**Background**
Small factories and warehouses push their goods about on wheeled carts. We are a specialist maker selling through dealers, who install and service our vehicles. They ask for a driverless vehicle that drives under a cart, lifts it off the floor and carries it either way without turning round.

**Goals**
- Carry 500 kg, with its centre of gravity up to 1 m above the floor and 50 mm off the middle along travel.
- Run at 0.75 m/s or more when loaded, climb 3 degree ramps, cross hollows 8 mm deep, and turn on the spot.
- Raise the cart at least 25 mm off the floor; a full lift takes at most 6 s.
- Pick up a cart parked 20 mm out of place along travel, and hold it within 5 mm.
- Work an 8-hour shift on one charge, moving half of the time.
- Share aisles with people: stop from full speed within 0.75 m on the level and 1.25 m down a ramp. A descending lift must stop and back off when it touches a hand.
- A dealer's fitter changes the battery, or frees a vehicle without power, using hand tools.

**Constraints**
- 200 vehicles a year; price to the dealer about €22,000.
- Existing carts have two cross members, 50 mm square and 600 mm apart between centres. Their undersides are 540 mm above the floor. The legs leave 650 mm clear. The lowered vehicle passes under with at least 10 mm to spare.
- At most 1,250 mm long, and 200 kg empty, for a dealer's workshop crane.
- Routes are marked by magnetic tape and floor tags, and carts carry a code plate underneath.
- Chargers are 48 V with SBS75X plugs.
- Dry indoor concrete floors; ISO 3691-4 applies.

**Design reasoning**

**What the cart and the ramp ask for**

With a vehicle of about 170 kg, the loaded mass is 670 kg, or 6.57 kN. A 3 degree ramp takes 345 N, and rolling resistance at 1.5 percent another 100 N, so the wheels must pull about 450 N.

The carts fix the height. I put the channel floors that carry the members at 513 mm and their lips at 528.5 mm, which passes under 540 mm with 11.5 mm to spare. A 60 mm stroke spends 27 mm reaching the member and lifts the cart by 33 mm.

**Weight on casters, grip from springs**

Two driven wheels at mid-length run both ways and turn on the spot. Fixed rigidly between four casters, one would hang free over an 8 mm hollow. Letting the drives share the payload gives more grip, but then their arms and reducers carry it all day. So the deck stands on four casters, and each drive wheel hangs on its own sprung arm with 10 mm of travel each way.

The spring has 4 mm wire, a 40 mm mean diameter and 8 coils: 5.1 N/mm. Shortened from 140 to 69.6 mm it gives 358 N. Its lever is 248 mm and the wheel's is 130 mm, so the wheel gets 683 N, and about 750 N with the module's weight. Much more would lift the empty vehicle, since its casters keep only 1,670 − 1,500 = 170 N.

The pivot stands 80 mm above the floor, so pulling in the worse direction unloads the wheel by 80/130 of the pull. At a friction of 0.5 both wheels together hold 2 × 375/1.31, or about 570 N. With one wheel in an 8 mm hollow they hold about 510 N, still over 450 N. With both in one hollow each wheel keeps about 600 N, and its pivot is 88 mm above the contact, so they hold 2 × 300/1.34, or about 450 N: enough on the level, but with nothing to spare on a full 3 degree ramp. Pivots at 110 mm would leave only about 415 N there. At an assumed friction 450 N can't be relied on, so the climb out of such a hollow has to be tested. The casters must climb out too: two of them take about 25 N more for each percent of the edge's slope. Starting on a full ramp, that allows about 5 percent; how steep the edges are is to be asked of the buyer.

On a hump one wheel can take half the loaded vehicle, 3.3 kN. A polyurethane stop inside the spring then carries the arm's tail, and the reducer's taper bearings are rated at 5 kN.

The low pivots hang on lugs, 50 mm below the deck. A wheel that slips sideways under its usual 750 N pushes with 375 N. That bends one lug to 30 MPa across its 10 mm thickness, and the arm's twist adds about 15 MPa. Slipping sideways on the hump, with 3.3 kN, would make it about 200 MPa against the steel's 235 MPa, so that case is to be tested too.

**One servo for three jobs**

On the ramp each 160 mm wheel needs 225 N × 0.08 m = 18 N m. Through a 30:1 reducer at 90 percent that is 0.67 N m, just beyond a common 0.64 N m, 200 W servo. The 400 W size gives 1.27 N m, or 34 N m at the wheel, so in the worse direction grip is the limit and not the motor. At 3,000 rpm the vehicle runs at 0.84 m/s. The same servo drives the lift: one motor type to buy, and one spare for the dealer.

**Four corners that rise together**

A single central column loses: 500 kg on one channel puts 4,905 N × 0.30 m = 1,470 N m into its guide. Four separately driven jacks need four motors, and a fault in one tilts the cart. Instead one motor turns four ball-screw jacks through shafts and bevel boxes.

The gearing is 20:1 on a 5 mm lead, so the lift moves at 12.5 mm/s. Raising 5.4 kN takes 5.4 kN × 5 mm/(2π × 20) = 0.21 N m at the motor, or about 0.28 N m with losses. With all 500 kg on one channel a jack sees 2.45 kN plus its share of the frame, against 10 kN.

Side loads go into four 25 mm hardened posts in long ball bushes. In the hardest stop, 785 N over four posts at 188 mm free length bends them to 24 MPa. The motor's brake holds the load.

**Catching a cart that is parked badly**

Flat pads would carry the cart but not place it. Each channel therefore has a 60 mm floor between wedge lips that open to 98 mm. A 50 mm member may land 24 mm off and slides down a 39 degree slope. The section is a sawn aluminium extrusion with solid lips. It lies on the hood's 1.5 mm top, directly over a 10 mm steel lift plate, so the sheet is only squeezed.

**Hands under the hood, feet in front**

The hood rises with the channels, which keeps the top closed but opens a seam all round. A safety edge on the belt below it trips at 15 N and stops the lift, which then rises again. An apron screens the inside. The seam is 4 mm when down. Shims under the cover brackets set it, because the covers' own weld spread would not.

A laser scanner looks out of each end. A stop at 0.7 m/s² from 0.84 m/s takes 0.50 m, and about 0.63 m with delays. Down the ramp, with rolling resistance taken at only 1 percent, grip allows (570 + 65 − 345)/670 = 0.43 m/s², which means 0.82 m, or about 0.95 m with delays. The field is set to 1.3 m.

Under a cart the legs would trip the scanners, so they are muted and the vehicle creeps at no more than 0.2 m/s. A sprung bumper with 40 mm of travel takes over; stopping then needs about 35 mm on the level. Loaded and heading down a ramp it would need more than 40 mm, so carts are picked up and set down on level floor only.

**Frames and skins without press tools**

At 200 a year, press tools for the covers would weigh on the price. Hood, belt and skirt are cut flat by laser, rolled to 75 mm corners and welded. Sheet of 1.5 and 2 mm also keeps the mass down.

The chassis is an 8 mm S235 deck with 40 × 40 × 2 mm tubes. Its uprights stand straight under the jacks: 2.45 kN on about 300 mm² is 8 MPa. A caster carries (6.57 − 1.5)/4 = 1.27 kN, 70 mm outside the rail. Over a strip as wide as its 85 mm plate the deck sees 98 MPa, or 137 MPa when the caster trails outward by 28 mm. With one caster over a hollow, two on a diagonal carry about 2.5 kN each, which doubles this to 196 and 274 MPa, against the steel's 235 MPa. So the deck needs ribs at the casters, which the model lacks, sized for hard stops and off-centre loads too.

Welding distorts, so the lift bed is faced and reamed for dowels afterwards. The shaft line depends on it. The pivot lugs are reamed in line after welding too.

**Power, signals and moving leads**

Driving on the level takes 100 N × 0.84 m/s, or about 105 W at 80 percent efficiency, for half the time. The controls draw 3.5 A at 24 V, about 93 W with the converter's loss. That is 145 W on average, or 1.16 kWh a shift. A 48 V, 30 Ah lithium iron phosphate pack holds 1.44 kWh.

Tape sensors hang at both ends and a tag reader under the deck; a code reader looks up through a window. Leads lie in ducts beside the rails and hang in loops at the swing arms and the lift.

**Building it and getting it moving again**

The chassis comes first, then the drive modules, casters, trays, lift train, ends, covers, battery, lift frame and hood. Two M10 holes in the bed take lifting eyes with the hood off.

The battery comes out through a side hatch. Through the hatches and a slot in each tray a socket reaches a nut on each arm's stop rod. Run down, it lifts the drive wheel, and the vehicle rolls on its casters.

With the drive wheels up nothing brakes the vehicle, and on a ramp 345 N pulls it downhill. So there a hand winch is hooked on first, to a 160 mm M10 eye bolt from the tool kit. At either end the bolt goes through a hole in the skirt into the end wall, and its ring stands in front of the bumper. Winching uphill takes about 450 N. Pulled 10 degrees aside, that bends the bolt to about 210 MPa, a third of what class 8.8 stands.

**Check against the brief**

- 500 kg, 1 m high, 50 mm off: met by calculation against tipping. The hardest stop tips with 850 N m against 1,250 N m, which allows 80 mm. Missed by the deck over hollows, until it is ribbed.
- Speed: met, 0.84 m/s.
- Ramp and hollows: to be tested; 570 N against 450 N on the ramp, at an assumed friction of 0.5. With both wheels in one hollow on a full ramp the grip is about 450 N, with nothing to spare, so the wheels may slip there. If they do, the arm springs must be softer at the same 358 N, to lose less in a hollow.
- Turning on the spot: to be tested. Swivelling the loaded casters takes an estimated 85 to 90 N m of the 117 N m that the wheels grip to. Their hard, crowned twin treads make this possible, but press hard on the floor.
- Lift: met, 33 mm clear and 4.8 s.
- Pick-up: met along travel by the geometry, 20 mm caught and 4.5 mm play; that a loaded cart slides fully home is to be tested. Across it, friction alone holds the cart; that this keeps it within 5 mm isn't shown, and the carts' members, which run on past the channels, may need blocks on their sides that meet the channels' ends.
- Shift: met by calculation on the level with a new pack, 1.16 of 1.44 kWh; to be tested as the pack ages. At 80 percent, the usual end of its life, it holds 1.15 kWh and misses, so a larger pack is needed. Starts, ramps and lifts come on top.
- Stopping distances, hand protection and ISO 3691-4: to be tested.
- Hand-tool service: met for the battery, and for the wheels, on a ramp with the winch hooked on first. Missed for a raised lift: without power it can't be lowered, so the cart has to roll away with the vehicle. Still to be worked out are a self-locking hand crank within reach under a cart, and a brake release that works only while the crank is engaged; otherwise the ball screws would run back under the load and spin it. The model has neither.
- Size: met, 1,116 mm long and 566 mm wide. The gap over the lips is 11.5 mm at nominal sizes; the casters' height tolerance can use up the 1.5 mm in hand, so it is to be measured. If it is short, the lips must come down; 2 mm lower they still catch 21 mm.
- Mass: about 170 kg, estimated; to be weighed.
- Tape, tags, code plates and charger plug: met by the fitted sensors and inlet.
- Price: not costed; that is to be done before release. The shared servo, the single lift motor and the covers without press tools serve it.

design.py (build123d, millimetres) builds the pieces and their assembly, and ends with product, the parts list, where each made piece names the folder of its shop programs. Its other words: bodies: what moves as one, the first standing still; joins: how the copies of a body hold; joints: a tree, each at 0 in the pose drawn; stops: copies that meet at the end of a range; couples: gears, screws, belts and cables; rolls: how it runs on the floor; springs: their two ends; cables: drawn only; order: each copy with the way it comes from, and how far; show: about six seconds of the product at work; along: threaded on before the wire is fixed; carries: the load of its use; yearly: how many are made in a year; spec: the ratings, loads, sizes and flows of such a product; drives: what moves each axis; tools: tool points with their payload. Part 1 of 4:

FILE: design.py
"""Bidirectional under-ride lifting AGV, 500 kg. x is along travel; the screen is at the -x end of the -y side."""
import math
from build123d import *

# Covers
LENGTH, WIDTH, HEIGHT, CORNER_R = 1000, 524, 510, 75
SKIN, BEND_R = 1.5, 1.5
SEAM_LOW, SEAM_HIGH, SEAM_GAP, RAMP_TOP, RAMP_FOOT = 347, 410, 4, 216, 321
VENT_D, VENT_COLUMNS, VENT_STEP = 8, 7, 12  # degrees between the columns
HOOD_VENTS, BELT_VENTS, SKIRT_VENTS = (361.5, 9, 16.9), (198, 4, 15.8), (88, 6, 16.8)  # lowest row, rows, pitch
SIDE_HATCH, SIDE_HATCH_Z, END_HATCH, END_HATCH_Z = (336, 188), 297, (230, 96), 277
HATCH_GAP, HATCH_INSET, HATCH_R = 0.5, 6, 4
FRAME_T, FRAME_RIM, FRAME_LIP = 5, 14, 2.5
POCKET, POCKET_X, POCKET_Z = (201, 123), 294.5, 264.5
BUTTON_DEPTH, SCREEN_DEPTH, SCREEN_TILT = 29, 18.5, 7.5
PANEL, PANEL_SCREWS, POCKET_OPENING, CHEEK_DEPTH = (190, 112), (86.5, 48), (164, 88), 32
LAMP_SILL, LAMP_LINTEL, LAMP_PAST, LAMP_WALL_OUT, LAMP_WALL_W = 258, 333.5, 11, 43, 121.4
RECESS_W, RECESS_BACK_W, RECESS_DEPTH, RECESS_FLOOR, RECESS_ROOF = 349, 162, 71, 126.5, 209.5
RECESS_SLOT, RECESS_SLOT_IN = (12, 165), 25
EDGE_W, EDGE_LIP, EDGE_FOOT, EDGE_SEAT_W, EDGE_LEAD = 10, 6, 6, 13, (200, 6)  # the safety edge: wide, its lip's width, its foot's height; its lead: x, hole
APRON_RISE, APRON_GAP, APRON_SLOT, APRON_LUG, APRON_LUG_X, APRON_LUG_Y = 76, 4, 9, (20, 2), (120, 370), 238
SKIRT_WIDTH, SKIRT_T, SKIRT_BOTTOM, SKIRT_TOP = 566, 2, 27, 187
ARCH_R, ARCH_Z, HUMP_R = 96, 89, 104
CASTER_ARCH_FOOT, CASTER_ARCH_TOP, CASTER_ARCH_Z = 153, 108, 100
NOTCH_X, NOTCH_Y, NOTCH_Z = 425, 86, 73
PORT_D, PORT_PITCH, PORT_Z = 20, 57, 100
WINCH_EYE_Z, WINCH_HOLE_D = 74, 14  # an M10 eye bolt goes through the skirt into the end wall
COVER_SCREW_Z, COVER_HOLE_D, SPACER_D, SPACER_L, SPACER_FLOOR = 168, 12, 20, 12, 4
COVER_PLAY, LEDGE_UNDER, RIB_X, RIB_T, BELT_LUG_AT, BELT_LUG = 2, 8, 175, 3, (408, 228), (24, 3)
CHANNEL_X, CHANNEL, CHANNEL_FLOOR, CHANNEL_FLAT, CHANNEL_LIP = 300.5, (103, 450, 18.5), 3, 60, 2.5
CHANNEL_SCREWS, CHANNEL_SCREW_ROOM = [(x, y) for x in (-45, 45) for y in (-170, 170)], 14
CENTRE_PLATE, CENTRE_SCREWS, WINDOW_W, PANE = (386, 462, 4), (173, 214), 72, (92, 2)
HOOD_OPENING = (320, 390)
CUP_AT, CUP_D, CUP_BORE, CUP_H, CUP_FLOOR = (460, 222), 22, 14, 10, 3
CUP_ROOM, CUP_HOLE = 16, 8  # screw and washer float 1 mm each way
CART_SENSOR_AT, CART_SENSOR_D, PILOT_HOLE_AT = (381, 163), 20, (388, 207)

# Panel fittings
PANEL_HOLE, BUTTON_AT, STOP_X, SOCKET_AT, SOCKET, SOCKET_SCREWS = 22.3, (-67, 26), 52, (-15, 6), (37, 49, 16), (9.5, 9)
SCREEN, SCREEN_GLASS, SCREEN_BODY, SCREEN_SCREWS = (148, 95, 5.5), (101, 56), (128, 80, 28), (69.5, 30)
LEGEND = (30, 45, 1)
SOCKET_FACE, SOCKET_BACK, SOCKET_POLE, ISOLATOR_X, KEY_SWITCH_X, AERIAL, AERIAL_Y = 4, 40, 10.5, -40, 2, (40, 16), 152
LAMP_D, LAMP_H, LAMP_FLANGE = 54, 28, (82, 4)
SCANNER_R, SCANNER_OUT, SCANNER_Z, SCANNER_H, SCANNER_BANDS = 26, 29, 172, 66, (-21, 11.5)
SCANNER_PLATE, SCANNER_PLATE_Z, SCANNER_PLATE_SCREWS, SCANNER_SCREWS = (130, 70, 5), 169, (57, 27), (42, 24)

# Chassis
DECK_Z, DECK_T, WALL_T, WALL_W, WALL_TOP = 130, 8, 6, 280, 232
WHEEL_NOTCH, ARM_NOTCH, LUG_TAB, TAB_PLAY = (-92, 105, 155), (156, 181), 20, 0.3
DECK_RIB, GUSSET, GUSSET_Y = (95, 58, 8), (90, 67, 6), 92
RAIL, RAIL_WALL, RAIL_Y, RAIL_L = 40, 2, 120, 680
TUBE, TUBE_WALL, CROSS_X, CROSS_L = 25, 3, 165, 500
BRACKET_T, BRACKET_FOOT, BRACKET_SCREW, BRACKET_ARCH, COVER_SHIM_T = 4, 28, (66, 200), 14, 2
CABLE_HOLE_AT, CABLE_HOLE_D, SCANNER_HOLE_D = (250, 40), 30, 20
DUCT, DUCT_WALL, DUCT_X, DUCT_Y = (220, 40, 30), 1.5, (-295, 295, 0), 79
BED_Z, BED_T, BED_STOCK, BED_SPINE, BED_HEAD, LIFTING_EYE_X = 250, 10, 12, 38, (262, 414, 158), 380
TRAY_T, TRAY_X, TRAY_Y, TRAY_SCREW_Y, TRAY_LIP, SOCKET_WAY = 4, 178, (44, 250), (70, 230), 25, 32
ANGLE_T, EAR_T = 3, 2

# Casters
CASTER_AT, CASTER_D, CASTER_TRAIL, CASTER_CORE_D = (326.5, 210), 100, 28, 80
CASTER_W, CASTER_TRACK, CASTER_CROWN_R, CASTER_PLATE, CASTER_SCREWS = 20, 22, 20, (85, 100, 5), (30, 40)  # crowned twin wheels

# Drive modules; z runs outward along the axle from the reducer's face
WHEEL_D, RIM_D, WHEEL_W, WHEEL_IN, REDUCER_Y = 160, 132, 45, 20, 163
RIM_BORE, RIM_DISH, WEB = 120, 104, (35, 45)
CROWN_D, TREAD_LIP = 147, 5  # the tread wraps a crown on the rim
HUB_D, HUB_FLANGE_D, HUB_SPAN, HUB_BORE, HUB_KEY, HUB_PCD = 48, 80, (25, 58), 20, (6, 12.8), 62
WASHER_D, WASHER_T = 36, 6
PIVOT_X, PIVOT_Z, LUG_R, LUG_T = 130, 80, 19, 10
ARM_T, ARM_BOSS_R, ARM_EYE_R, ARM_PILOT, REDUCER_PCD = 15, 40, 24, 50, 62
BUSH_TUBE_D, BUSH_TUBE_L, BUSH_D, BUSH_BORE, BUSH_L, BUSH_FLANGE, END_PLAY = 32, 56, 24, 18, 18, (30, 3), 0.1
BUSH_OVERSIZE = 0.04  # as supplied, E7 inside and r7 outside
PIN_D, PIN_HEAD, PIN_SLOT = 17.97, (24, 3), (2, 1.5)
PIVOT_SHIM = (25, 1)  # DIN 988: outside, thick
SPRING_PIN_D = 4  # nominal diameter: that of the drilled hole
SPRING_PIN_L = 30  # length
SPRING_PIN_WALL = 0.8  # wall thickness
SPRING_PIN_CHAMFER = 0.75  # length of the tapered ends
SPRING_PIN_SLOT = 0.48  # slot width, fitted
SWING, STOP_ROD_AT, STOP_ROD_L, ARM_EAR, EAR_PAD_D, TAIL_H = 4.5, (-118, 238), 145, (36, 15), 48, 36
ARM_SPRING, BUMP_STOP, REBOUND_WASHER = (4, 44, 8, 140), (35, 28, 40), (28, 5)  # wire, outside, coils, free length; foot, top, high; outside, thick
SEAT_BORE, SEAT_PILOT, SEAT_FLANGE, SEAT_SPIGOT = 18, 32, (46, 3), (35, 10)
SEAT_SLANT_D = 12.5  # the slanted holes that give a leaning stop rod room
BUMP_SQUEEZE = 1  # the bump stop is pressed in this far at the end of the swing
REDUCER_D, REDUCER_CUBE, REDUCER_AXIS, REDUCER_FACE, WHEEL_RATIO = 76, 70, -90, 60, 30
MOTOR_W, MOTOR_PCD, MOTOR_PILOT, MOTOR_FLANGE, MOTOR_PARTS = 60, 70, 50, 8, (90, 125, 145)  # 60 mm servo flange
SHAFT_D, KEY_W, KEY_L, KEY_SEAT, KEYWAY_TO = 14, 5, 16, 3, 9.3  # DIN 6885

# Bumpers
BUMPER_X, BUMPER_Y, BUMPER_R, BUMPER_LEG_X, BUMPER_H, BUMPER_T, BUMPER_RIM = 558, 274, 82, 422, 40, 2, 13
BUMPER_ARM, BUMPER_BACK, BUMPER_STRIP, BUMPER_HOLE = (93, 146), 478, 16, (533, 14)
ROD_Y, FOOT, FOOT_SCREWS = 120, (36, 28, 8), (12, 7.25)
BUMPER_TRAVEL, BUMPER_SPRING, ROD_D, TIE = 40, (1.6, 24, 8, 86), 16, (268, 24, 6)  # the spring: wire, outside, coils, free length
PLATE_LEG_X, BUFFER, BUMPER_PAD_T = 440, (20, 20), 4
ROD_BUSH, ROD_BUSH_FLANGE, ROD_BUSH_PCD, ROD_BUSH_SINK = (28, 70), (37, 6), 38, 4.1  # LMK16LUU
SWITCH_AT, SWITCH_L, SWITCH_GAP = (62, 80), 45, 1.5

# Lift
STROKE, OVERRUN, LEAD, JACK_RATIO, GEARBOX_RATIO = 60, 1, 5, 2, 10
JACK_AT, CUBE, CUBE_SCREWS, STUB_L, JACK_BOSS, THREAD_L, GEARBOX_FACE = (300, 120), 64, 25, 21, (50, 26), 122, 100
NUT_D, NUT_L, NUT_FLANGE, NUT_FLATS, NUT_PCD = 36, 51, (58, 10), 44, 47
SLEEVE_D, SLEEVE_L, SLEEVE_BORE, SLEEVE_SCREW = 35, 93, (22, 72), 10
COUPLING_D, COUPLING_L, COUPLING_HUB_L, SPIDER, COUPLING_SCREW, SHAFT_GAP = 30, 50, 18.5, (10, 6, 14), 16, 14  # the spider: thick, leg, core
POST_AT, POST_D, BALL_BUSH, BALL_BUSH_FLANGE, BALL_BUSH_PCD, COLLAR = (380, 120), 25, (40, 112), (62, 8), 51, (45, 12)
LIFT_PLATE_W, LIFT_PLATE_T, LIFT_EAR, LIFT_RAIL_L, STRAP = 120, 10, 20, 944, (70, 4)
LIFT_SEATS = {6: (7.5, 13.5, 4), 8: (10, 17, 5)}  # hole, counterbore and its depth
TRACK_W, TRACK_DEPTH, BED_TRACK, DOWEL, CUBE_DOWELS = 50, 1, (80, 122), (6, 20), [(26, 14), (-26, -14)]  # the bed's tracks: wide, y
CLAMP_HOLE_D, CLAMP_HOLES = 9, (15, 25)  # for the fixture in which a frame is faced
SHIM_T, STOP_TUBE, WELD_BUSH_D, WELD_BUSH_HOLE, GUARD, GUARD_SCREW = 1, (32, 3), 14, 14.25, (20, 50, 37, 38), 30
CABLE_STRAP, LEADS_Y, LEAD_TIE, LEAD_SHELF = (422, 30), -51, (28, 4.8, 1.2), (94, 358, 463)
LIMIT_Y, LIMIT_W, LIMIT_T, LIMIT_FOOT, LIMIT_SCREWS = 75, 44, 4, 30, (12, 20)

# Electrics
BATTERY, KEEPER, KEEPER_SCREW_X, KEEPER_SCREW_OUT, KEEPER_SCREW_UP = (296, 182, 172), (190, 24, 36), 80, 16, 24
DRIVER, DRIVER_X, DRIVER_SCREW, DIN_AT, DIN_L, DIN_SCREW = (30, 130, 80), (59, 97, 135), 71, (-105, 137), 180, 75
MONITOR, MONITOR_X, MONITOR_SCREW, MONITOR_ROW, MONITOR_SOCKETS = (30, 100, 80), 184, 56, 7, range(-33, 34, 22)
RAIL_UNITS = {"Breaker": (18, 80, 70), "Contactor": (36, 80, 66), "Safety relay": (45, 99, 114), "Converter": (32, 90, 100), "End clamp": (6, 46, 35)}
FUSE_BLOCK, FUSE_BLOCK_Y, FUSE_SCREW, PRECHARGE, PRECHARGE_AT, PRECHARGE_SCREW = (60, 42, 40), 227, 36, (44, 40, 26), (8, 76), 28
END_PANEL, END_PANEL_Z, END_PANEL_SCREW, DEVICE_Z = (250, 113), 269.5, (100, 223), 281
CONTROLLER, CONTROLLER_Z, CONTROLLER_SCREW, RADIO, RADIO_X, RADIO_SCREW = (176, 60, 52), 245, 99, (44, 56, 28), 88, 34
BATTERY_SOCKETS, BATTERY_SOCKET = {"load": (-1, 148, 37), "charge": (1, 148, 37), "data": (-1, 76, 14)}, (10, 58, 16)  # keyed: side, height, width; from x, to x, thick
CONTROLLER_SOCKETS, ROUND_SOCKET, DRIVER_SOCKETS = [(x, z) for z in (13, 37) for x in range(-70, 71, 28)], (14, 8), range(-55, 56, 22)
BOARD, BOARD_R, BOARD_X, BOARD_SCREWS, BOARD_ROW, STANDOFF_H = (140, 84, 1.6), 3, -25, (65, 37), 26, 8
TAPE_SENSOR, TAPE_SENSOR_Z, TAPE_SCREW, SPEAKER, SPEAKER_SCREW = (156, 36, 18), 48, 68, (56, 42, 26), 35
TAG_READER, TAG_READER_X, TAG_SCREW, CODE_READER, CODE_SCREW = (80, 80, 40), -150, 47, (60, 60, 26), 22

# Sizes that follow
CLEAR = {3: 3.4, 4: 4.5, 5: 5.5, 6: 6.6, 8: 9, 12: 12.5}
PITCH = {3: 0.5, 4: 0.7, 5: 0.8, 6: 1, 8: 1.25, 10: 1.5, 12: 1, 22: 1.5}
CLINCH_HOLE = {3: 4.2, 4: 5.4, 5: 6.4}
M6_WASHER, M8_WASHER, THICK_WASHERS, THIN_NUT_H = (6.4, 12, 1.6), (8.4, 16, 1.6), {5: (5.3, 15, 2), 6: (6.4, 17, 3)}, 5
SINK = 2.24  # ISO 10642 head over thread
END, SIDE = LENGTH / 2, WIDTH / 2
ROOF = HEIGHT - SKIN
DECK_TOP, BED_TOP, BED_LAND = DECK_Z + DECK_T, BED_Z + BED_T, BED_Z + BED_STOCK
WALL_X = END - RECESS_DEPTH - SKIN  # outer face of an end wall
TRAY_Z = DECK_TOP + RAIL + TUBE
TRAY_TOP = TRAY_Z + TRAY_T
AXLE_Z, SHAFT_Z, LIFT_Z = WHEEL_D / 2, BED_TOP + CUBE / 2, ROOF - LIFT_PLATE_T
BUMPER_Z = SKIRT_BOTTOM + BUMPER_H / 2
TRACK_Z, BRACKET_Z = LIFT_Z + TRACK_DEPTH, DECK_TOP + COVER_SHIM_T
EDGE_H = SEAM_LOW - SEAM_GAP / 2 - SKIN - LAMP_LINTEL
SEAT_DROP, APRON_IN = SEAM_GAP + EDGE_H, EDGE_W + 1  # from the hood's edge down to the safety edge's seat
SEAT_LOW, SEAT_HIGH = (z + SEAM_GAP / 2 - SEAT_DROP for z in (SEAM_LOW, SEAM_HIGH))
LAMP_Z = (LAMP_SILL + LAMP_LINTEL) / 2
HUMP_X = math.sqrt(HUMP_R ** 2 - (SKIRT_TOP - ARCH_Z) ** 2)
PIVOT_OUT = REDUCER_Y + ARM_T + BUSH_FLANGE[1]  # outer end of a swing arm's tube
FORK_ROOM = BUSH_FLANGE[1] + END_PLAY + PIVOT_SHIM[1]  # from each end of the tube to its lug
LUG_Y = (PIVOT_OUT + FORK_ROOM + LUG_T, PIVOT_OUT - BUSH_TUBE_L - FORK_ROOM)  # outer faces
PIN_GRIP = LUG_Y[0] - LUG_Y[1] + LUG_T
TAIL_X = STOP_ROD_AT[0] - ARM_EAR[0] / 2 - 4
TAIL_TRAVEL = round((PIVOT_X - STOP_ROD_AT[0] + BUMP_STOP[1] / 2) * math.sin(math.radians(SWING)), 1)
REBOUND_Z = DECK_TOP + TAIL_TRAVEL + 0.1  # the washer tips as it comes down
ARM_SPRING_L = BUMP_STOP[2] - BUMP_SQUEEZE + TAIL_TRAVEL + SEAT_SPIGOT[1]
ARM_EAR_Z = DECK_Z - SEAT_FLANGE[1] - ARM_SPRING_L - ARM_EAR[1]
BRACKET_Y = SKIRT_WIDTH / 2 - SKIRT_T - SPACER_L  # outer face of a cover bracket
FOOT_X, TIE_X = BUMPER_X - BUMPER_T - FOOT[2], WALL_X - WALL_T - ROD_BUSH_FLANGE[1]
BUMPER_SPRING_L = FOOT_X - TIE_X - ROD_BUSH[1]
LINK_L, COUPLING_AT = JACK_AT[0] - CUBE - 2 * STUB_L - 2 * SHAFT_GAP, CUBE / 2 + STUB_L + SHAFT_GAP / 2
POST_Z, COLLAR_Z = BED_Z - STROKE - OVERRUN, BED_TOP + BALL_BUSH[1] + OVERRUN
LIMIT_Z = (COLLAR_Z + COLLAR[1] / 2, COLLAR_Z + COLLAR[1] / 2 + STROKE)
LOW = (Align.CENTER, Align.CENTER, Align.MIN)
HIGH = (Align.CENTER, Align.CENTER, Align.MAX)


def quad(x, y, dx=0, dy=0):
    return [(dx - x, dy - y), (dx - x, dy + y), (dx + x, dy + y), (dx + x, dy - y)]


def pair(x, y=0):
    return [(-x, y), (x, y)]


def circle_of(pcd, count, start=45):
    return [(pcd / 2 * math.cos(a), pcd / 2 * math.sin(a)) for a in (math.radians(start + 360 * k / count) for k in range(count))]


def symmetric(half):
    """An outline from its half at +x."""
    return half + [(-p[0], *p[1:]) for p in reversed(half)]


def broken(points):
    """The corners of a turned profile; a third number is the size of a chamfer."""
    out = []
    for before, p, after in zip(points[-1:] + points, points, points[1:] + points[:1]):
        out += [tuple(a + (b - a) * p[2] / math.dist(p[:2], q[:2]) for a, b in zip(p[:2], q[:2])) for q in (before, after)] if len(p) > 2 else [p]
    return out


def outline(points, plane=Plane.XY):
    """A sketch through corners; a third number is a corner's radius."""
    with BuildSketch(plane) as sketch:
        with BuildLine():
            Polyline(*[p[:2] for p in points], close=True)
        make_face()
        for x, y, radius in (p for p in points if len(p) > 2):
            fillet(sketch.vertices().sort_by_distance((x, y, 0))[0], radius)
    return sketch.sketch


def profile(points):
    return outline(broken(points), Plane.XZ)


def strip(path, thickness, radius, plane=Plane.XY):
    """The section of a bent sheet: path is one face, the metal lies to its left, radius is inside the bends."""
    ways = [(Vector(*b) - Vector(*a)).normalized() for a, b in zip(path, path[1:])]
    face, back = [], []
    for p, a, b in zip(path, ways[:1] + ways, ways + ways[-1:]):
        q = Vector(*p) + Vector(-a.Y - b.Y, a.X + b.X) * (thickness / (1 + a.dot(b)))
        turn = a.cross(b).Z
        radii = ((), ()) if abs(turn) < 1e-6 else ((radius + thickness,), (radius,))[::1 if turn > 0 else -1]
        face.append((*p, *radii[0]))
        back.append((q.X, q.Y, *radii[1]))
    return outline(face + back[::-1], plane)


def band(inset, thickness, z):
    """The plan of a wall that runs all round the body."""
    with BuildSketch(Plane.XY.offset(z)) as sketch:
        for step, mode in ((inset, Mode.ADD), (inset + thickness, Mode.SUBTRACT)):
            RectangleRounded(LENGTH - 2 * step, WIDTH - 2 * step, CORNER_R - step, mode=mode)
    return sketch.sketch


def seam(rise):
    """The stepped line under the hood, from -x to +x, shifted up."""
    return symmetric([(RAMP_TOP, SEAM_HIGH + rise), (RAMP_FOOT, SEAM_LOW + rise), (END + 1, SEAM_LOW + rise)][::-1])[::-1]


def under_seam(drop):
    """The line that keeps this distance under the hood's edge, on the ramps too; from -x to +x."""
    back, rise = drop * math.tan(math.atan2(SEAM_HIGH - SEAM_LOW, RAMP_FOOT - RAMP_TOP) / 2), SEAM_GAP / 2 - drop
    return symmetric([(END + 1, SEAM_LOW + rise), (RAMP_FOOT - back, SEAM_LOW + rise), (RAMP_TOP - back, SEAM_HIGH + rise)])[::-1]


def at(origin, z=(0, 0, 1), x=(1, 0, 0)):
    return Location(Plane(origin, x_dir=x, z_dir=z))


def on_side(x, y, z):
    return at((x, y, z), (0, -1, 0))


def on_end(x, y, z):
    return at((x, y, z), (-1, 0, 0), (0, -1, 0))


def inward(x, y, z):
    return at((x, y, z), (1, 0, 0), (0, 1, 0))


def holes(diameter, places, depth=LENGTH):
    """Round holes along z, to depth on both sides of each place."""
    with Locations(*places):
        Cylinder(diameter / 2, 2 * depth, mode=Mode.SUBTRACT)


def sunk_holes(size, places):
    """Clearance holes for ISO 10642 heads, flush with each place."""
    with Locations(*places):
        CounterSinkHole(CLEAR[size] / 2, size * SINK / 2, depth=20, counter_sink_angle=90)


def blind_holes(diameter, places, depth):
    """Drilled holes that end in a 118 degree point."""
    with Locations(*places):
        Cylinder(diameter / 2, depth, align=HIGH, mode=Mode.SUBTRACT)
        with Locations((0, 0, -depth)):
            Cone(0, diameter / 2, 0.3 * diameter, align=HIGH, mode=Mode.SUBTRACT)


def vents(rows, side, corners=(0, 1, 2, 3)):
    """The field of holes in each rounded corner."""
    first, count, pitch = rows
    places = []
    for k in corners:
        x, y = quad(END - CORNER_R, side - CORNER_R)[k]
        for column in range(VENT_COLUMNS):
            a = math.radians(225 - 90 * k + (column - VENT_COLUMNS // 2) * VENT_STEP)
            places += [at((x + CORNER_R * math.cos(a), y + CORNER_R * math.sin(a), first + row * pitch), (math.cos(a), math.sin(a), 0), (0, 0, 1)) for row in range(count)]
    holes(VENT_D, places, 5)


def disc(diameter, z0, z1, mode=Mode.ADD):
    with Locations((0, 0, (z0 + z1) / 2)):
        Cylinder(diameter / 2, abs(z1 - z0), mode=mode)


def block(x, y, z0, z1, centre=(0, 0), mode=Mode.ADD):
    with Locations((*centre, (z0 + z1) / 2)):
        Box(x, y, abs(z1 - z0), mode=mode)


def flat(size, thickness, radius):
    extrude(outline([(*p, radius) for p in quad(size[0] / 2, size[1] / 2)[::-1]]), thickness, dir=(0, 0, 1))


# ---------------------------------------------------------------- Hood

def make_hood_wall():
    with BuildPart() as wall:
        extrude(band(0, SKIN, SEAM_LOW), ROOF - SEAM_LOW)
        extrude(outline(seam(SEAM_GAP / 2) + [(END + 1, 0), (-END - 1, 0)], Plane.XZ), WIDTH, both=True, mode=Mode.SUBTRACT)
        vents(HOOD_VENTS, SIDE)
    return wall.part


def make_hood_top():
    with BuildPart() as top:
        with BuildSketch():
            RectangleRounded(LENGTH, WIDTH, CORNER_R)
            RectangleRounded(*HOOD_OPENING, 15, mode=Mode.SUBTRACT)
        extrude(amount=SKIN)
        holes(CUP_BORE, quad(*CUP_AT))
        holes(CART_SENSOR_D + COVER_PLAY, quad(*CART_SENSOR_AT))
        holes(6, quad(*PILOT_HOLE_AT))
        holes(CLINCH_HOLE[3], quad(*CENTRE_SCREWS))
        holes(CLEAR[5], [(cx + x, y) for cx in (-CHANNEL_X, CHANNEL_X) for x, y in CHANNEL_SCREWS])
    return top.part


def cup_profile(outside, bore, height, floor, hole):
    return [(hole / 2, 0), (outside / 2, 0, 0.5), (outside / 2, height, 0.5), (bore / 2, height), (bore / 2, floor), (hole / 2, floor)]


HOOD_CUP = cup_profile(CUP_D, CUP_ROOM, CUP_H, CUP_FLOOR, CUP_HOLE)
SKIRT_SPACER = cup_profile(SPACER_D, COVER_HOLE_D, SPACER_L, SPACER_FLOOR, CLEAR[6])


def make_hood_cup():
    """Its hole is drilled after welding, through the same jig as the lift frame's threads."""
    with BuildPart() as cup:
        revolve(profile(HOOD_CUP), Axis.Z)
    return cup.part


CHANNEL_SECTION = symmetric([(CHANNEL[0] / 2, 0), (CHANNEL[0] / 2, CHANNEL[2]), (CHANNEL[0] / 2 - CHANNEL_LIP, CHANNEL[2]), (CHANNEL_FLAT / 2, CHANNEL_FLOOR)])
CHANNEL_TAP_DEPTH = 11.5


def make_channel():
    """The wedge lips centre a cross member of the cart."""
    with BuildPart() as channel:
        extrude(outline(CHANNEL_SECTION, Plane.XZ), CHANNEL[1] / 2, both=True)
        blind_holes(5, [at((x, y, 0), (0, 0, -1)) for x, y in CHANNEL_SCREWS], CHANNEL_TAP_DEPTH)
    return channel.part


def make_centre_plate():
    with BuildPart() as plate:
        with BuildSketch():
            RectangleRounded(*CENTRE_PLATE[:2], 15)
            RectangleRounded(WINDOW_W, WINDOW_W, 2, mode=Mode.SUBTRACT)
        extrude(amount=CENTRE_PLATE[2])
        sunk_holes(3, [(*p, CENTRE_PLATE[2]) for p in quad(*CENTRE_SCREWS)])
    return plate.part


def make_window():
    with BuildPart() as pane:
        flat((PANE[0], PANE[0]), PANE[1], 6)
    return pane.part


# ---------------------------------------------------------------- Belt

POCKETS_AT = [(-POCKET_X, -1), (POCKET_X, -1), (-POCKET_X, 1)]  # x and side
SEAT_PATH = under_seam(SEAT_DROP + SKIN)
APRON_SCREWS = [(-x, side * APRON_LUG_Y, z) for x, z in zip(APRON_LUG_X, (SEAT_HIGH, SEAT_LOW)) for side in (-1, 1)]
EDGE_LEAD_AT = (EDGE_LEAD[0], SIDE - EDGE_SEAT_W / 2)


def seat_section():
    return strip(SEAT_PATH, SKIN, BEND_R, Plane.XZ)


def make_belt():
    with BuildPart() as belt:
        extrude(band(0, SKIN, SKIRT_TOP), SEAM_HIGH - SKIRT_TOP)
        extrude(outline(SEAT_PATH + [(END + 1, 0), (-END - 1, 0)], Plane.XZ), WIDTH, both=True, mode=Mode.INTERSECT)
        extrude(seat_section(), WIDTH, both=True, mode=Mode.SUBTRACT)
        with BuildSketch(Plane.XZ):
            with Locations((0, SIDE_HATCH_Z)):
                RectangleRounded(*(v + 2 * HATCH_GAP for v in SIDE_HATCH), HATCH_R + HATCH_GAP)
        extrude(amount=WIDTH, both=True, mode=Mode.SUBTRACT)
        with BuildSketch(Plane.YZ):
            with Locations((0, END_HATCH_Z)):
                RectangleRounded(*(v + 2 * HATCH_GAP for v in END_HATCH), HATCH_R + HATCH_GAP)
            with Locations((0, (RECESS_FLOOR + RECESS_ROOF) / 2)):
                Rectangle(RECESS_W, RECESS_ROOF - RECESS_FLOOR)
        extrude(amount=LENGTH, both=True, mode=Mode.SUBTRACT)
        with Locations(*[(x, side * SIDE, POCKET_Z) for x, side in POCKETS_AT]):
            Box(POCKET[0], 10, POCKET[1], mode=Mode.SUBTRACT)
        with Locations(*[(*p, LAMP_Z) for p in quad(END, SIDE)]):
            Box(2 * (CORNER_R + LAMP_PAST), 2 * (CORNER_R + LAMP_PAST), LAMP_LINTEL - LAMP_SILL, mode=Mode.SUBTRACT)
        vents(BELT_VENTS, SIDE)
        holes(CLEAR[12], [on_end(END, AERIAL_Y, END_HATCH_Z)], 5)  # for the aerial
    return belt.part


def make_belt_lug():  # holds the belt down on the ledge, anywhere within the covers' play
    half, reach = BELT_LUG[0] / 2, SIDE - SKIN - BELT_LUG_AT[1]
    with BuildPart() as lug:
        extrude(outline(symmetric([(half, -half, 4), (half, reach)])), BELT_LUG[1], dir=(0, 0, 1))
        holes(5 + 2 * COVER_PLAY, [(0, 0)])
    return lug.part


def make_edge_seat():
    """One of two halves of a flange on top of the belt. It carries the safety edge over its whole width, roofs the lamps, and has ears for the apron."""
    x, y = END - EDGE_SEAT_W, SIDE - EDGE_SEAT_W
    corner = 2 * (CORNER_R - EDGE_SEAT_W) - (LAMP_WALL_OUT - SKIN) * math.sqrt(2)
    with BuildSketch() as plan:
        RectangleRounded(LENGTH, WIDTH, CORNER_R)
        add(outline(symmetric([(x - corner, -y), (x, corner - y), (x, y - corner), (x - corner, y)])), mode=Mode.SUBTRACT)
        with Locations(*[(u, v + math.copysign(APRON_LUG[0] / 4, v)) for u, v, _ in APRON_SCREWS]):
            RectangleRounded(APRON_LUG[0], 1.5 * APRON_LUG[0], 4)
        Rectangle(LENGTH, LENGTH, align=(Align.MIN, Align.CENTER), mode=Mode.SUBTRACT)
    with BuildPart() as seat:
        extrude(plan.sketch, HEIGHT)
        extrude(seat_section(), WIDTH, both=True, mode=Mode.INTERSECT)
        holes(CLINCH_HOLE[4], APRON_SCREWS)
        holes(EDGE_LEAD[1], [(-EDGE_LEAD_AT[0], -EDGE_LEAD_AT[1])])
    return seat.part


def make_safety_edge():
    """The belt's rim, in the belt's colour. The hood closes on its lip, which trips at 15 N and then gives 4 mm more."""
    with BuildPart() as edge:
        extrude(band(0, EDGE_W, SEAT_LOW), SEAM_HIGH - SEAT_LOW)
        extrude(outline(under_seam(SEAT_DROP - EDGE_FOOT) + [(END + 1, HEIGHT), (-END - 1, HEIGHT)], Plane.XZ), WIDTH, both=True, mode=Mode.SUBTRACT)
        extrude(band(0, EDGE_LIP, SEAT_LOW), SEAM_HIGH - SEAT_LOW)
        extrude(outline(under_seam(SEAM_GAP) + under_seam(SEAT_DROP)[::-1], Plane.XZ), WIDTH, both=True, mode=Mode.INTERSECT)
        extrude(seat_section(), WIDTH, both=True, mode=Mode.SUBTRACT)
    return edge.part


def hatch_screws(size):
    return quad(size[0] / 2 - HATCH_INSET, size[1] / 2 - HATCH_INSET)


def hatch(size):
    with BuildPart() as cover:
        flat(size, SKIN, HATCH_R)
        holes(CLEAR[4], hatch_screws(size))
    return cover.part


def make_side_hatch():
    return hatch(SIDE_HATCH)


def make_end_hatch():
    return hatch(END_HATCH)


def hatch_frame(size, room):
    """Welded behind a hatch's opening, which it carries; room is from the hatch's middle up to the safety edge's seat."""
    x, y = size[0] / 2 - FRAME_LIP, size[1] / 2 - FRAME_LIP
    ear, top = 2 * HATCH_INSET - FRAME_LIP + 1, room - SKIN - 0.5
    with BuildPart() as frame:
        extrude(outline(symmetric([(size[0] / 2 + FRAME_RIM, -size[1] / 2 - FRAME_RIM, 6), (size[0] / 2 + FRAME_RIM, top, 6)])), FRAME_T, dir=(0, 0, 1))
        with BuildSketch():
            Rectangle(2 * x, 2 * y)
            with Locations(*quad(x, y)):
                RectangleRounded(2 * ear, 2 * ear, 5, mode=Mode.SUBTRACT)
        extrude(amount=FRAME_T, mode=Mode.SUBTRACT)
        holes(4, hatch_screws(size))
    return frame.part


def make_side_frame():
    return hatch_frame(SIDE_HATCH, SEAT_HIGH - SIDE_HATCH_Z)


def make_end_frame():
    return hatch_frame(END_HATCH, SEAT_LOW - END_HATCH_Z)


def pocket_path(depth, tilt):
    """Floor, back and roof of a side pocket, in y and z from the belt's inner face."""
    half = POCKET[1] / 2
    lean = half * math.tan(math.radians(tilt))
    return [(0, half), (depth + lean, half), (depth - lean, -half), (0, -half)]


def pocket_back(depth, tilt):
    return Pos(0, depth, 0) * Rot(90 - tilt, 0, 0)


def pocket(depth, tilt):
    with BuildPart() as box:
        extrude(strip(pocket_path(depth, tilt), SKIN, BEND_R, Plane.YZ), POCKET[0] / 2, both=True)
        with BuildSketch(Plane(pocket_back(depth, tilt))):
            RectangleRounded(*POCKET_OPENING, 10)
            with Locations(*quad(*PANEL_SCREWS)):
                Circle(CLINCH_HOLE[4] / 2)
        extrude(amount=2 * SKIN, both=True, mode=Mode.SUBTRACT)
    return box.part


def make_screen_pocket():
    return pocket(SCREEN_DEPTH, SCREEN_TILT)


def make_button_pocket():
    return pocket(BUTTON_DEPTH, 0)


def make_pocket_cheek():
    with BuildPart() as cheek:
        flat((CHEEK_DEPTH, POCKET[1] + 2 * SKIN), SKIN, 0.5)
    return cheek.part


def make_screen_panel():
    with BuildPart() as panel:
        flat(PANEL, SKIN, 3)
        block(SCREEN_BODY[0] + 1, SCREEN_BODY[1] + 1, 0, SKIN, mode=Mode.SUBTRACT)
        holes(CLEAR[4], quad(*PANEL_SCREWS))
        holes(CLEAR[3], quad(*SCREEN_SCREWS))
    return panel.part


BUTTONS_AT = [BUTTON_AT, (BUTTON_AT[0], -BUTTON_AT[1])]
SOCKET_HOLES = [(SOCKET_AT[0] + x, SOCKET_AT[1] + y) for x, y in pair(*SOCKET_SCREWS)]


def make_button_panel():
    with BuildPart() as panel:
        flat(PANEL, SKIN, 3)
        holes(CLEAR[4], quad(*PANEL_SCREWS))
        holes(PANEL_HOLE, BUTTONS_AT + [(STOP_X, 0)])
        holes(CLEAR[3], SOCKET_HOLES)
        block(SOCKET[0] + 1, SOCKET[2] + 1, 0, SKIN, (SOCKET_AT[0], SOCKET_AT[1] - SOCKET[1] / 4), Mode.SUBTRACT)  # for the socket's housing
    return panel.part


def make_stop_panel():
    with BuildPart() as panel:
        flat(PANEL, SKIN, 3)
        holes(CLEAR[4], quad(*PANEL_SCREWS))
        holes(PANEL_HOLE, [(ISOLATOR_X, 0), (KEY_SWITCH_X, 0), (STOP_X, 0)])
    return panel.part


def make_lamp_wall():
    with BuildPart() as wall:
        block(LAMP_WALL_W, LAMP_LINTEL - LAMP_SILL, 0, SKIN)
        holes(PANEL_HOLE, [(0, 0)])
    return wall.part


def make_lamp_shelf():
    """Floor of a lamp's pocket; its origin is the corner's centre, and x points out."""
    radius = CORNER_R - SKIN
    with BuildPart() as shelf:
        with BuildSketch():
            with Locations((radius * math.sqrt(2) - CORNER_R * math.sqrt(2), 0)):
                RectangleRounded(2 * CORNER_R, 2 * CORNER_R, radius, rotation=45)
            with Locations((LAMP_WALL_OUT - SKIN, 0)):
                Rectangle(CORNER_R, LAMP_WALL_W, align=(Align.MIN, Align.CENTER), mode=Mode.INTERSECT)
        extrude(amount=SKIN)
    return shelf.part


def make_apron():  # one of two halves that screen the inside while the hood is raised; its legs spring to their screws
    with BuildPart() as apron:
        extrude(band(APRON_IN, SKIN, SEAT_LOW), SEAM_HIGH + APRON_RISE - SEAT_LOW)
        extrude(outline(seam(APRON_RISE) + under_seam(SEAT_DROP - APRON_LUG[1])[::-1], Plane.XZ), WIDTH, both=True, mode=Mode.INTERSECT)
        block(LENGTH, LENGTH, 0, HEIGHT, (END - APRON_GAP / 2, 0), Mode.SUBTRACT)
    return apron.part


def make_apron_lug():
    half = APRON_LUG[0] / 2
    with BuildPart() as lug:
        extrude(outline(symmetric([(half, -half, 4), (half, SIDE - APRON_IN - APRON_LUG_Y)])), APRON_LUG[1], dir=(0, 0, 1))
        with BuildSketch():
            SlotOverall(APRON_SLOT, CLEAR[4])
        extrude(amount=APRON_LUG[1], mode=Mode.SUBTRACT)
    return lug.part


# ---------------------------------------------------------------- Skirt and scanner recess

SKIRT_PATH = [(0, SKIRT_WIDTH / 2), (-END, SKIRT_WIDTH / 2), (-END, -SKIRT_WIDTH / 2), (0, -SKIRT_WIDTH / 2)]


def make_skirt_half():
    x, foot, top = -CASTER_AT[0], CASTER_ARCH_FOOT / 2, CASTER_ARCH_TOP / 2
    elevation = [(-END - 1, SKIRT_TOP), (-END - 1, NOTCH_Z), (-NOTCH_X, NOTCH_Z), (-NOTCH_X, SKIRT_BOTTOM, 3), (x - foot, SKIRT_BOTTOM, 10), (x - top, CASTER_ARCH_Z, 18),
                 (x + top, CASTER_ARCH_Z, 18), (x + foot, SKIRT_BOTTOM, 10), (-ARCH_R, SKIRT_BOTTOM, 10), (-ARCH_R, ARCH_Z), (0, ARCH_Z), (0, SKIRT_TOP)]
    with BuildSketch(Plane.XZ) as side:
        add(outline(elevation))
        with Locations((0, ARCH_Z)):
            Circle(HUMP_R, mode=Mode.ADD)
            Circle(ARCH_R, mode=Mode.SUBTRACT)
        Rectangle(2 * ARCH_R, ARCH_Z, align=(Align.CENTER, Align.MIN), mode=Mode.SUBTRACT)
        with Locations((x, COVER_SCREW_Z)):
            Circle(COVER_HOLE_D / 2, mode=Mode.SUBTRACT)
    with BuildPart() as skirt:
        extrude(strip(SKIRT_PATH, SKIRT_T, CORNER_R - SKIRT_T), ARCH_Z + HUMP_R + 1, dir=(0, 0, 1))
        extrude(side.sketch, SKIRT_WIDTH, both=True, mode=Mode.INTERSECT)
        block(SKIRT_T, 2 * NOTCH_Y, SKIRT_BOTTOM, NOTCH_Z, (SKIRT_T / 2 - END, 0))  # tongue between the bumper's arms
        block(10, RECESS_W, RECESS_FLOOR, RECESS_ROOF, (-END, 0), Mode.SUBTRACT)
        holes(PORT_D, [on_end(-END, k * PORT_PITCH, PORT_Z) for k in (-1, 0, 1)], 5)
        holes(WINCH_HOLE_D, [on_end(-END, 0, WINCH_EYE_Z)], 5)
        vents(SKIRT_VENTS, SKIRT_WIDTH / 2, (0, 1))
    return skirt.part


def make_ledge():
    """A quarter of the skirt's top; it lies on a cover bracket, and the belt stands on its inner edge."""
    x, y, inner = END - SKIRT_T, SKIRT_WIDTH / 2 - SKIRT_T, SIDE - LEDGE_UNDER
    stop, half = RECESS_W / 2 + 2 * SKIN + COVER_PLAY, BELT_LUG[0] / 2
    ear = [(BELT_LUG_AT[0] - half, inner, 3), (BELT_LUG_AT[0] - half, BELT_LUG_AT[1] - half, 4), (BELT_LUG_AT[0] + half, BELT_LUG_AT[1] - half, 4), (BELT_LUG_AT[0] + half, inner)]
    with BuildPart() as ledge:
        extrude(outline([(HUMP_X, y), (HUMP_X, inner), *ear, (x - LEDGE_UNDER, inner, CORNER_R - LEDGE_UNDER), (x - LEDGE_UNDER, stop), (x, stop), (x, y, CORNER_R - SKIRT_T)]), SKIRT_T / 2, both=True)
        holes(CLINCH_HOLE[5], [BELT_LUG_AT])
    return ledge.part


HUMP_W, HUMP_ANGLE = SKIRT_WIDTH / 2 - SKIRT_T - SIDE - COVER_PLAY, 2 * math.degrees(math.asin(HUMP_X / HUMP_R))


def make_hump():
    """Bridges the ledge over the wheel arch; rolled about z."""
    with BuildPart() as hump:
        with BuildSketch(Plane.XZ):
            with Locations((HUMP_R - SKIRT_T, 0)):
                Rectangle(SKIRT_T, HUMP_W, align=Align.MIN)
        revolve(axis=Axis.Z, revolution_arc=HUMP_ANGLE)
    return hump.part


def make_skirt_rib():  # takes a knock on the flap between two arches to the deck's edge
    deep, top, foot = SKIRT_WIDTH / 2 - SKIRT_T - SIDE - COVER_PLAY, SKIRT_TOP - SKIRT_T, SKIRT_BOTTOM + 6
    with BuildPart() as rib:
        extrude(outline([(0, foot), (6, foot, 3), (deep, DECK_Z - 20, 20), (deep, top, 1), (0, top)]), RIB_T / 2, both=True)
    return rib.part


def make_skirt_spacer():
    with BuildPart() as spacer:
        revolve(profile(SKIRT_SPACER), Axis.Z)
    return spacer.part


RECESS_MOUTH = SKIRT_T + COVER_PLAY  # x counts inward from the end face
RECESS_PATH = [(RECESS_MOUTH, RECESS_W / 2), (RECESS_DEPTH, RECESS_BACK_W / 2), (RECESS_DEPTH, -RECESS_BACK_W / 2), (RECESS_MOUTH, -RECESS_W / 2)]


def make_recess_wall():
    with BuildPart() as wall:
        extrude(strip(RECESS_PATH, SKIN, BEND_R, Plane.XY.offset(RECESS_FLOOR)), RECESS_ROOF - RECESS_FLOOR, dir=(0, 0, 1))
        holes(CLEAR[4], [on_end(RECESS_DEPTH, y, z) for y, z in quad(*SCANNER_PLATE_SCREWS, 0, SCANNER_PLATE_Z)], 5)
        holes(SCANNER_HOLE_D + 2, [on_end(RECESS_DEPTH, 0, SCANNER_PLATE_Z)], 5)
    return wall.part


def make_recess_plate():
    """Floor and roof of the scanner's recess are alike."""
    half = [(RECESS_MOUTH, RECESS_W / 2 + 2 * SKIN), (RECESS_DEPTH + SKIN, RECESS_BACK_W / 2 + SKIN)]
    with BuildPart() as plate:
        extrude(outline(half + [(x, -y) for x, y in reversed(half)]), SKIN, dir=(0, 0, 1))
        block(*RECESS_SLOT, 0, SKIN, (RECESS_SLOT_IN, 0), Mode.SUBTRACT)
    return plate.part


SCANNER_TAPS = quad(*SCANNER_SCREWS, 0, SCANNER_Z - SCANNER_PLATE_Z)


def make_scanner_plate():
    with BuildPart() as plate:
        flat(SCANNER_PLATE[:2], SCANNER_PLATE[2], 5)
        holes(CLEAR[4], quad(*SCANNER_PLATE_SCREWS))
        holes(4, SCANNER_TAPS)
        holes(SCANNER_HOLE_D + 2, [(0, 0)])
    return plate.part


# ---------------------------------------------------------------- Bumper

BAND_PATH = [(-BUMPER_LEG_X, BUMPER_Y), (-BUMPER_X, BUMPER_Y), (-BUMPER_X, -BUMPER_Y), (-BUMPER_LEG_X, -BUMPER_Y)]
BAND_SINKS = [(-BUMPER_X, y, z) for rod in (-ROD_Y, ROD_Y) for y, z in quad(*FOOT_SCREWS, rod)]
WEB_L = BUMPER_X - BUMPER_T - BUMPER_PAD_T - BUMPER_TRAVEL - BUFFER[1] - WALL_X  # the pad on its end meets a buffer


def make_bumper_band():
    with BuildPart() as wall:
        extrude(strip(BAND_PATH, BUMPER_T, BUMPER_R - BUMPER_T), BUMPER_H / 2, both=True)
        sunk_holes(3, [on_end(*p) for p in BAND_SINKS])
    return wall.part


def make_bumper_plate():
    rim, inner = BUMPER_RIM - BUMPER_X, BUMPER_Y - BUMPER_RIM
    half = [(BUMPER_T - BUMPER_X, BUMPER_Y - BUMPER_T, BUMPER_R - BUMPER_T), (-PLATE_LEG_X, BUMPER_Y - BUMPER_T), (-PLATE_LEG_X, inner), (-BUMPER_BACK, inner),
            (-BUMPER_BACK, BUMPER_ARM[0]), (rim, BUMPER_ARM[0], 4)]
    with BuildPart() as plate:
        extrude(outline(half + [(p[0], -p[1], *p[2:]) for p in reversed(half)]), BUMPER_T, dir=(0, 0, 1))
        with BuildSketch():  # the two openings beside the arms
            with Locations((rim, 0)):
                RectangleRounded(LENGTH, 2 * inner, BUMPER_R - BUMPER_RIM, align=(Align.MIN, Align.CENTER))
            Rectangle(2 * BUMPER_X, 2 * BUMPER_ARM[1], mode=Mode.SUBTRACT)
            Rectangle(2 * (BUMPER_BACK + BUMPER_STRIP), LENGTH, mode=Mode.SUBTRACT)
        extrude(amount=BUMPER_T, mode=Mode.SUBTRACT)
        holes(BUMPER_HOLE[1], [(-BUMPER_HOLE[0], y) for y in (-ROD_Y, ROD_Y)])
    return plate.part


def make_bumper_web():
    with BuildPart() as web:
        block(WEB_L, BUMPER_H - 2 * BUMPER_T, -BUMPER_T / 2, BUMPER_T / 2, (WEB_L / 2, 0))
    return web.part


def make_bumper_pad():
    with BuildPart() as pad:
        flat((BUFFER[0], BUMPER_H - 2 * BUMPER_T), BUMPER_PAD_T, 1)
    return pad.part


def make_bumper_foot():
    with BuildPart() as foot:
        flat(FOOT[:2], FOOT[2], 3)
        holes(3, quad(*FOOT_SCREWS))
        sunk_holes(6, [(0, 0, FOOT[2])])
    return foot.part


def shaft_profile(diameter, length):
    return [(0, 0), (diameter / 2, 0, 0.8), (diameter / 2, length, 0.8), (0, length)]


ROD_L, END_TAP_DEPTH = FOOT_X - TIE_X, 20


def make_bumper_rod():  # linear shaft, h6 as sold
    with BuildPart() as rod:
        revolve(profile(shaft_profile(ROD_D, ROD_L)), Axis.Z)
        blind_holes(6, [at((0, 0, 0), (0, 0, -1)), Pos(0, 0, ROD_L)], END_TAP_DEPTH)
    return rod.part


def make_bumper_tie():  # the outer stop, and the flag of both switches
    x, y, top = TIE[0] / 2, TIE[1] / 2, SWITCH_AT[1] - BUMPER_Z + 10
    with BuildPart() as tie:
        extrude(outline(symmetric([(x, -y, 6), (x, y, 6), (SWITCH_AT[0] + y, y, 4), (SWITCH_AT[0] + y, top, 4), (SWITCH_AT[0] - y, top, 4), (SWITCH_AT[0] - y, y, 4)])), TIE[2], dir=(0, 0, 1))
        holes(CLEAR[6], pair(ROD_Y))
    return tie.part


def make_bumper_spring():  # 17 N as fitted, 46 N at the buffers
    with BuildPart() as spring:
        disc(BUMPER_SPRING[1], 0, BUMPER_SPRING_L)
        holes(BUMPER_SPRING[1] - 2 * BUMPER_SPRING[0], [(0, 0)])
    return spring.part


# ---------------------------------------------------------------- Chassis weldment

DECK_X = WALL_X - WALL_T
CASTER_TAPS = [p for caster in quad(*CASTER_AT) for p in quad(*CASTER_SCREWS, *caster)]
BRACKET_TAPS = [p for x in (-CASTER_AT[0], CASTER_AT[0]) for p in quad(*BRACKET_SCREW, x)]

STOP_RODS_AT = [(STOP_ROD_AT[0], side * STOP_ROD_AT[1]) for side in (-1, 1)]
TAG_TAPS = [(TAG_READER_X + x, 0) for x in (-TAG_SCREW, TAG_SCREW)]


def make_deck():
    """Stands on all four casters. It is notched for the wheels and the swing arms, and slotted for the tabs of the pivot lugs."""
    x0, x1, y = WHEEL_NOTCH
    half = [(DECK_X, SIDE, 30), (x1, SIDE, 3), (x1, ARM_NOTCH[1], 3), (*ARM_NOTCH, 8), (ARM_NOTCH[0], y, 8), (x0, y, 8), (x0, SIDE, 3), (-DECK_X, SIDE, 30)]
    with BuildPart() as deck:
        extrude(outline(half + [(p[0], -p[1], p[2]) for p in reversed(half)]), DECK_T, dir=(0, 0, 1))
        for side in (-1, 1):
            for outer, wide in zip(LUG_Y, (2 * LUG_T, LUG_T)):  # the outer slot opens into the arm's notch
                block(LUG_TAB + 2 * TAB_PLAY, wide + 2 * TAB_PLAY, 0, DECK_T, (PIVOT_X, side * (outer - wide / 2)), Mode.SUBTRACT)
        holes(8, CASTER_TAPS)
        holes(6, BRACKET_TAPS)
        holes(4, TAG_TAPS)
        holes(SEAT_PILOT + TAB_PLAY, STOP_RODS_AT)
        holes(CABLE_HOLE_D, quad(*CABLE_HOLE_AT))
        holes(20, quad(*POST_AT))  # for the screws under the guide posts
    return deck.part


def make_deck_rib():
    """Stands over a pivot and saddles the rail, so that its load goes into both walls of the tube."""
    long, high, thick = DECK_RIB
    with BuildPart() as rib:
        extrude(outline([(0, 0), (long, 0), (long, thick), (RAIL / 2, high, 10), (-RAIL, high, 5), (-RAIL, RAIL), (0, RAIL)]), thick / 2, both=True)
    return rib.part


def make_wall_gusset():
    """Braces an end wall to the deck, behind a buffer."""
    long, deep, thick = GUSSET
    with BuildPart() as gusset:
        extrude(outline([(0, 0), (0, -deep), (2 * thick, -deep), (long, -thick), (long, 0)]), thick / 2, both=True)
    return gusset.part


WALL_TAPS = {4: quad(*SCANNER_PLATE_SCREWS, 0, SCANNER_PLATE_Z) + pair(TAPE_SCREW, TAPE_SENSOR_Z) + pair(SPEAKER_SCREW, PORT_Z + 2)
             + [(y + u, z + v) for y, z in pair(ROD_Y, BUMPER_Z) for u, v in circle_of(ROD_BUSH_PCD, 4)], 5: pair(*END_PANEL_SCREW), 10: [(0, WINCH_EYE_Z)]}  # M10 for a hand winch's eye bolt


def make_end_wall():
    with BuildPart() as wall:
        extrude(outline(symmetric([(WALL_W / 2, SKIRT_BOTTOM, 6), (WALL_W / 2, WALL_TOP, 20)])), WALL_T, dir=(0, 0, 1))
        holes(ROD_BUSH[0] + 0.6, pair(ROD_Y, BUMPER_Z))
        holes(CLEAR[12], pair(*SWITCH_AT))
        holes(CLEAR[6], pair(GUSSET_Y, BUMPER_Z))
        holes(SCANNER_HOLE_D, [(0, SCANNER_PLATE_Z)])
        for size, places in WALL_TAPS.items():
            holes(size, places)
    return wall.part


def square_tube(side, wall, length):
    """Along x, about its middle."""
    with BuildSketch(Plane.YZ) as section:
        RectangleRounded(side, side, 1.5 * wall)
        RectangleRounded(side - 2 * wall, side - 2 * wall, 0.5 * wall, mode=Mode.SUBTRACT)
    extrude(section.sketch, length / 2, both=True)


def make_rail():
    with BuildPart() as rail:
        square_tube(RAIL, RAIL_WALL, RAIL_L)
    return rail.part


UPRIGHT_L, VENT_HOLE = BED_Z - DECK_TOP - RAIL, 4


def make_upright():
    with BuildPart() as upright:
        square_tube(RAIL, RAIL_WALL, UPRIGHT_L)
        holes(VENT_HOLE, [(0, 0, RAIL / 2)], 2 * RAIL_WALL)  # vents the weld
    return upright.part


CROSS_HOLES = [(side * y, 0, TUBE / 2) for side in (-1, 1) for y in TRAY_SCREW_Y]


def make_cross_tube():
    with BuildPart() as tube:
        square_tube(TUBE, TUBE_WALL, CROSS_L)
        holes(WELD_BUSH_HOLE, CROSS_HOLES)
    return tube.part


WELD_BUSH = [(3, -TUBE), (WELD_BUSH_D / 2, -TUBE, 2), (WELD_BUSH_D / 2, 0, 2), (3, 0)]


def make_weld_bush():
    """Gives a square tube a full M6 thread; the weld fills its chamfers and is ground flush, and then it is drilled and tapped through a jig."""
    with BuildPart() as bush:
        revolve(profile(WELD_BUSH), Axis.Z)
    return bush.part


CUBES_AT = [(0, 0)] + pair(JACK_AT[0]) + quad(*JACK_AT)
SHAFT_GUARDS = [Pos(*p, BED_TOP) for p in pair(JACK_AT[0] / 2)]
COUPLING_GUARDS = [Pos(x, y, BED_TOP) * Rot(0, 0, math.copysign(90, -x)) for x, y in quad(JACK_AT[0], JACK_AT[1] / 2)]
GUARD_L = (JACK_AT[0] - CUBE - 16, JACK_AT[1] - CUBE - 2)


def guard_screws(length):
    return pair(length / 2 - 12, GUARD_SCREW)


BED_TAPS = {4: [tuple((place * Pos(*p)).position)[:2] for places, length in zip((SHAFT_GUARDS, COUPLING_GUARDS), GUARD_L) for place in places for p in guard_screws(length)],
            6: [p for x, y in CUBES_AT for p in quad(CUBE_SCREWS, CUBE_SCREWS, x, y)],
            5: [(x + u, y + v) for x, y in quad(*POST_AT) for u, v in circle_of(BALL_BUSH_PCD, 4)] + [(POST_AT[0] + u, LIMIT_Y - LIMIT_SCREWS[1]) for u, _ in pair(LIMIT_SCREWS[0])],
            10: pair(LIFTING_EYE_X)}  # two DIN 580 eye bolts lift the empty vehicle, with the hood off
BED_DOWELS = [(x + u, y + v) for x, y in CUBES_AT for u, v in CUBE_DOWELS]


def in_head(places):
    return [p for p in places if p[0] > BED_HEAD[0]]


def in_spine(places):
    return [p for p in places if abs(p[0]) < BED_HEAD[0]]


BED_CLAMPS = quad(*CLAMP_HOLES, POST_AT[0])
LAND_X = JACK_AT[0] + CUBE / 2 + STUB_L + 3  # a branch box slides onto its coupling from here


def make_lift_bed():
    """One end of the bed. After welding, the tracks of both ends and the spine are faced flat to 0.05, and reamed for the dowels in the same set-up:
    the ball bushes stand parallel, and the shafts in line to 0.1."""
    x0, x1, y = BED_HEAD
    wide, track_y = BED_TRACK
    with BuildPart() as bed:
        extrude(outline([(x0, -y, 6), (x1, -y, 25), (x1, y, 25), (x0, y, 6)]), BED_STOCK, dir=(0, 0, 1))
        with BuildSketch(Plane.XY.offset(BED_T)):
            Rectangle(2 * LAND_X, WIDTH)
            with Locations(*[((JACK_AT[0] + POST_AT[0]) / 2, side * track_y) for side in (-1, 1)]):
                SlotCenterToCenter(POST_AT[0] - JACK_AT[0], wide)
        extrude(amount=BED_STOCK, mode=Mode.SUBTRACT)
        holes(POST_D + 3, in_head(quad(*POST_AT)))
        holes(CLAMP_HOLE_D, BED_CLAMPS)
        holes(DOWEL[0], in_head(BED_DOWELS))
        for size, places in BED_TAPS.items():
            holes(size, in_head(places))
    return bed.part


def make_bed_spine():
    """Butt welded between the bed's two ends; it carries the gearbox."""
    with BuildPart() as spine:
        block(2 * BED_HEAD[0], 2 * BED_SPINE, 0, BED_T)
        holes(DOWEL[0], in_spine(BED_DOWELS))
        for size in (4, 6):
            holes(size, in_spine(BED_TAPS[size]))
    return spine.part


BRACKET_PATH = [(BRACKET_SCREW[1] - BRACKET_FOOT / 2 - BRACKET_Y, 0), (0, 0), (0, SKIRT_TOP - SKIRT_T - BRACKET_Z)]


def make_cover_bracket():
    """Bridges a caster. The skirt's ledge lies on its top edge, and its feet are screwed down where the skirt puts them."""
    with BuildPart() as bracket:
        extrude(strip(BRACKET_PATH, BRACKET_T, BRACKET_T, Plane.YZ), BRACKET_SCREW[0] + BRACKET_FOOT / 2, both=True)
        block(2 * BRACKET_SCREW[0] - BRACKET_FOOT, WIDTH, 0, BRACKET_ARCH, mode=Mode.SUBTRACT)
        holes(6 + 2 * COVER_PLAY, pair(BRACKET_SCREW[0], BRACKET_SCREW[1] - BRACKET_Y), 5)
        holes(6, [on_side(0, 0, COVER_SCREW_Z - BRACKET_Z)], 5)
    return bracket.part


def make_cover_shim():
    """Picked from 0.5 to 4 thick, by a gauge on the faced lift bed, so that the seam under the hood comes out at its width within 0.5."""
    half = BRACKET_FOOT / 2
    with BuildPart() as shim:
        extrude(outline(symmetric([(half, -half, 3), (half, SIDE - BRACKET_SCREW[1], 3)])), COVER_SHIM_T, dir=(0, 0, 1))
        holes(CLEAR[6], [(0, 0)])
    return shim.part


def make_pivot_lug():
    """Its tab stands in a slot of the deck; z points outward."""
    with BuildPart() as lug:
        with BuildSketch():
            Circle(LUG_R)
            Rectangle(2 * LUG_R, DECK_Z - PIVOT_Z, align=(Align.CENTER, Align.MIN))
            Rectangle(LUG_TAB, DECK_TOP - PIVOT_Z, align=(Align.CENTER, Align.MIN))
        extrude(amount=LUG_T)
        with Locations((0, 0, LUG_T)):
            CounterSinkHole(BUSH_BORE / 2, BUSH_BORE / 2 + 0.5, depth=LUG_T, counter_sink_angle=90)
        holes(SPRING_PIN_D, [inward(0, 0, LUG_T / 2)])
    return lug.part


SEAT_FOOT = -SEAT_FLANGE[1] - SEAT_SPIGOT[1]
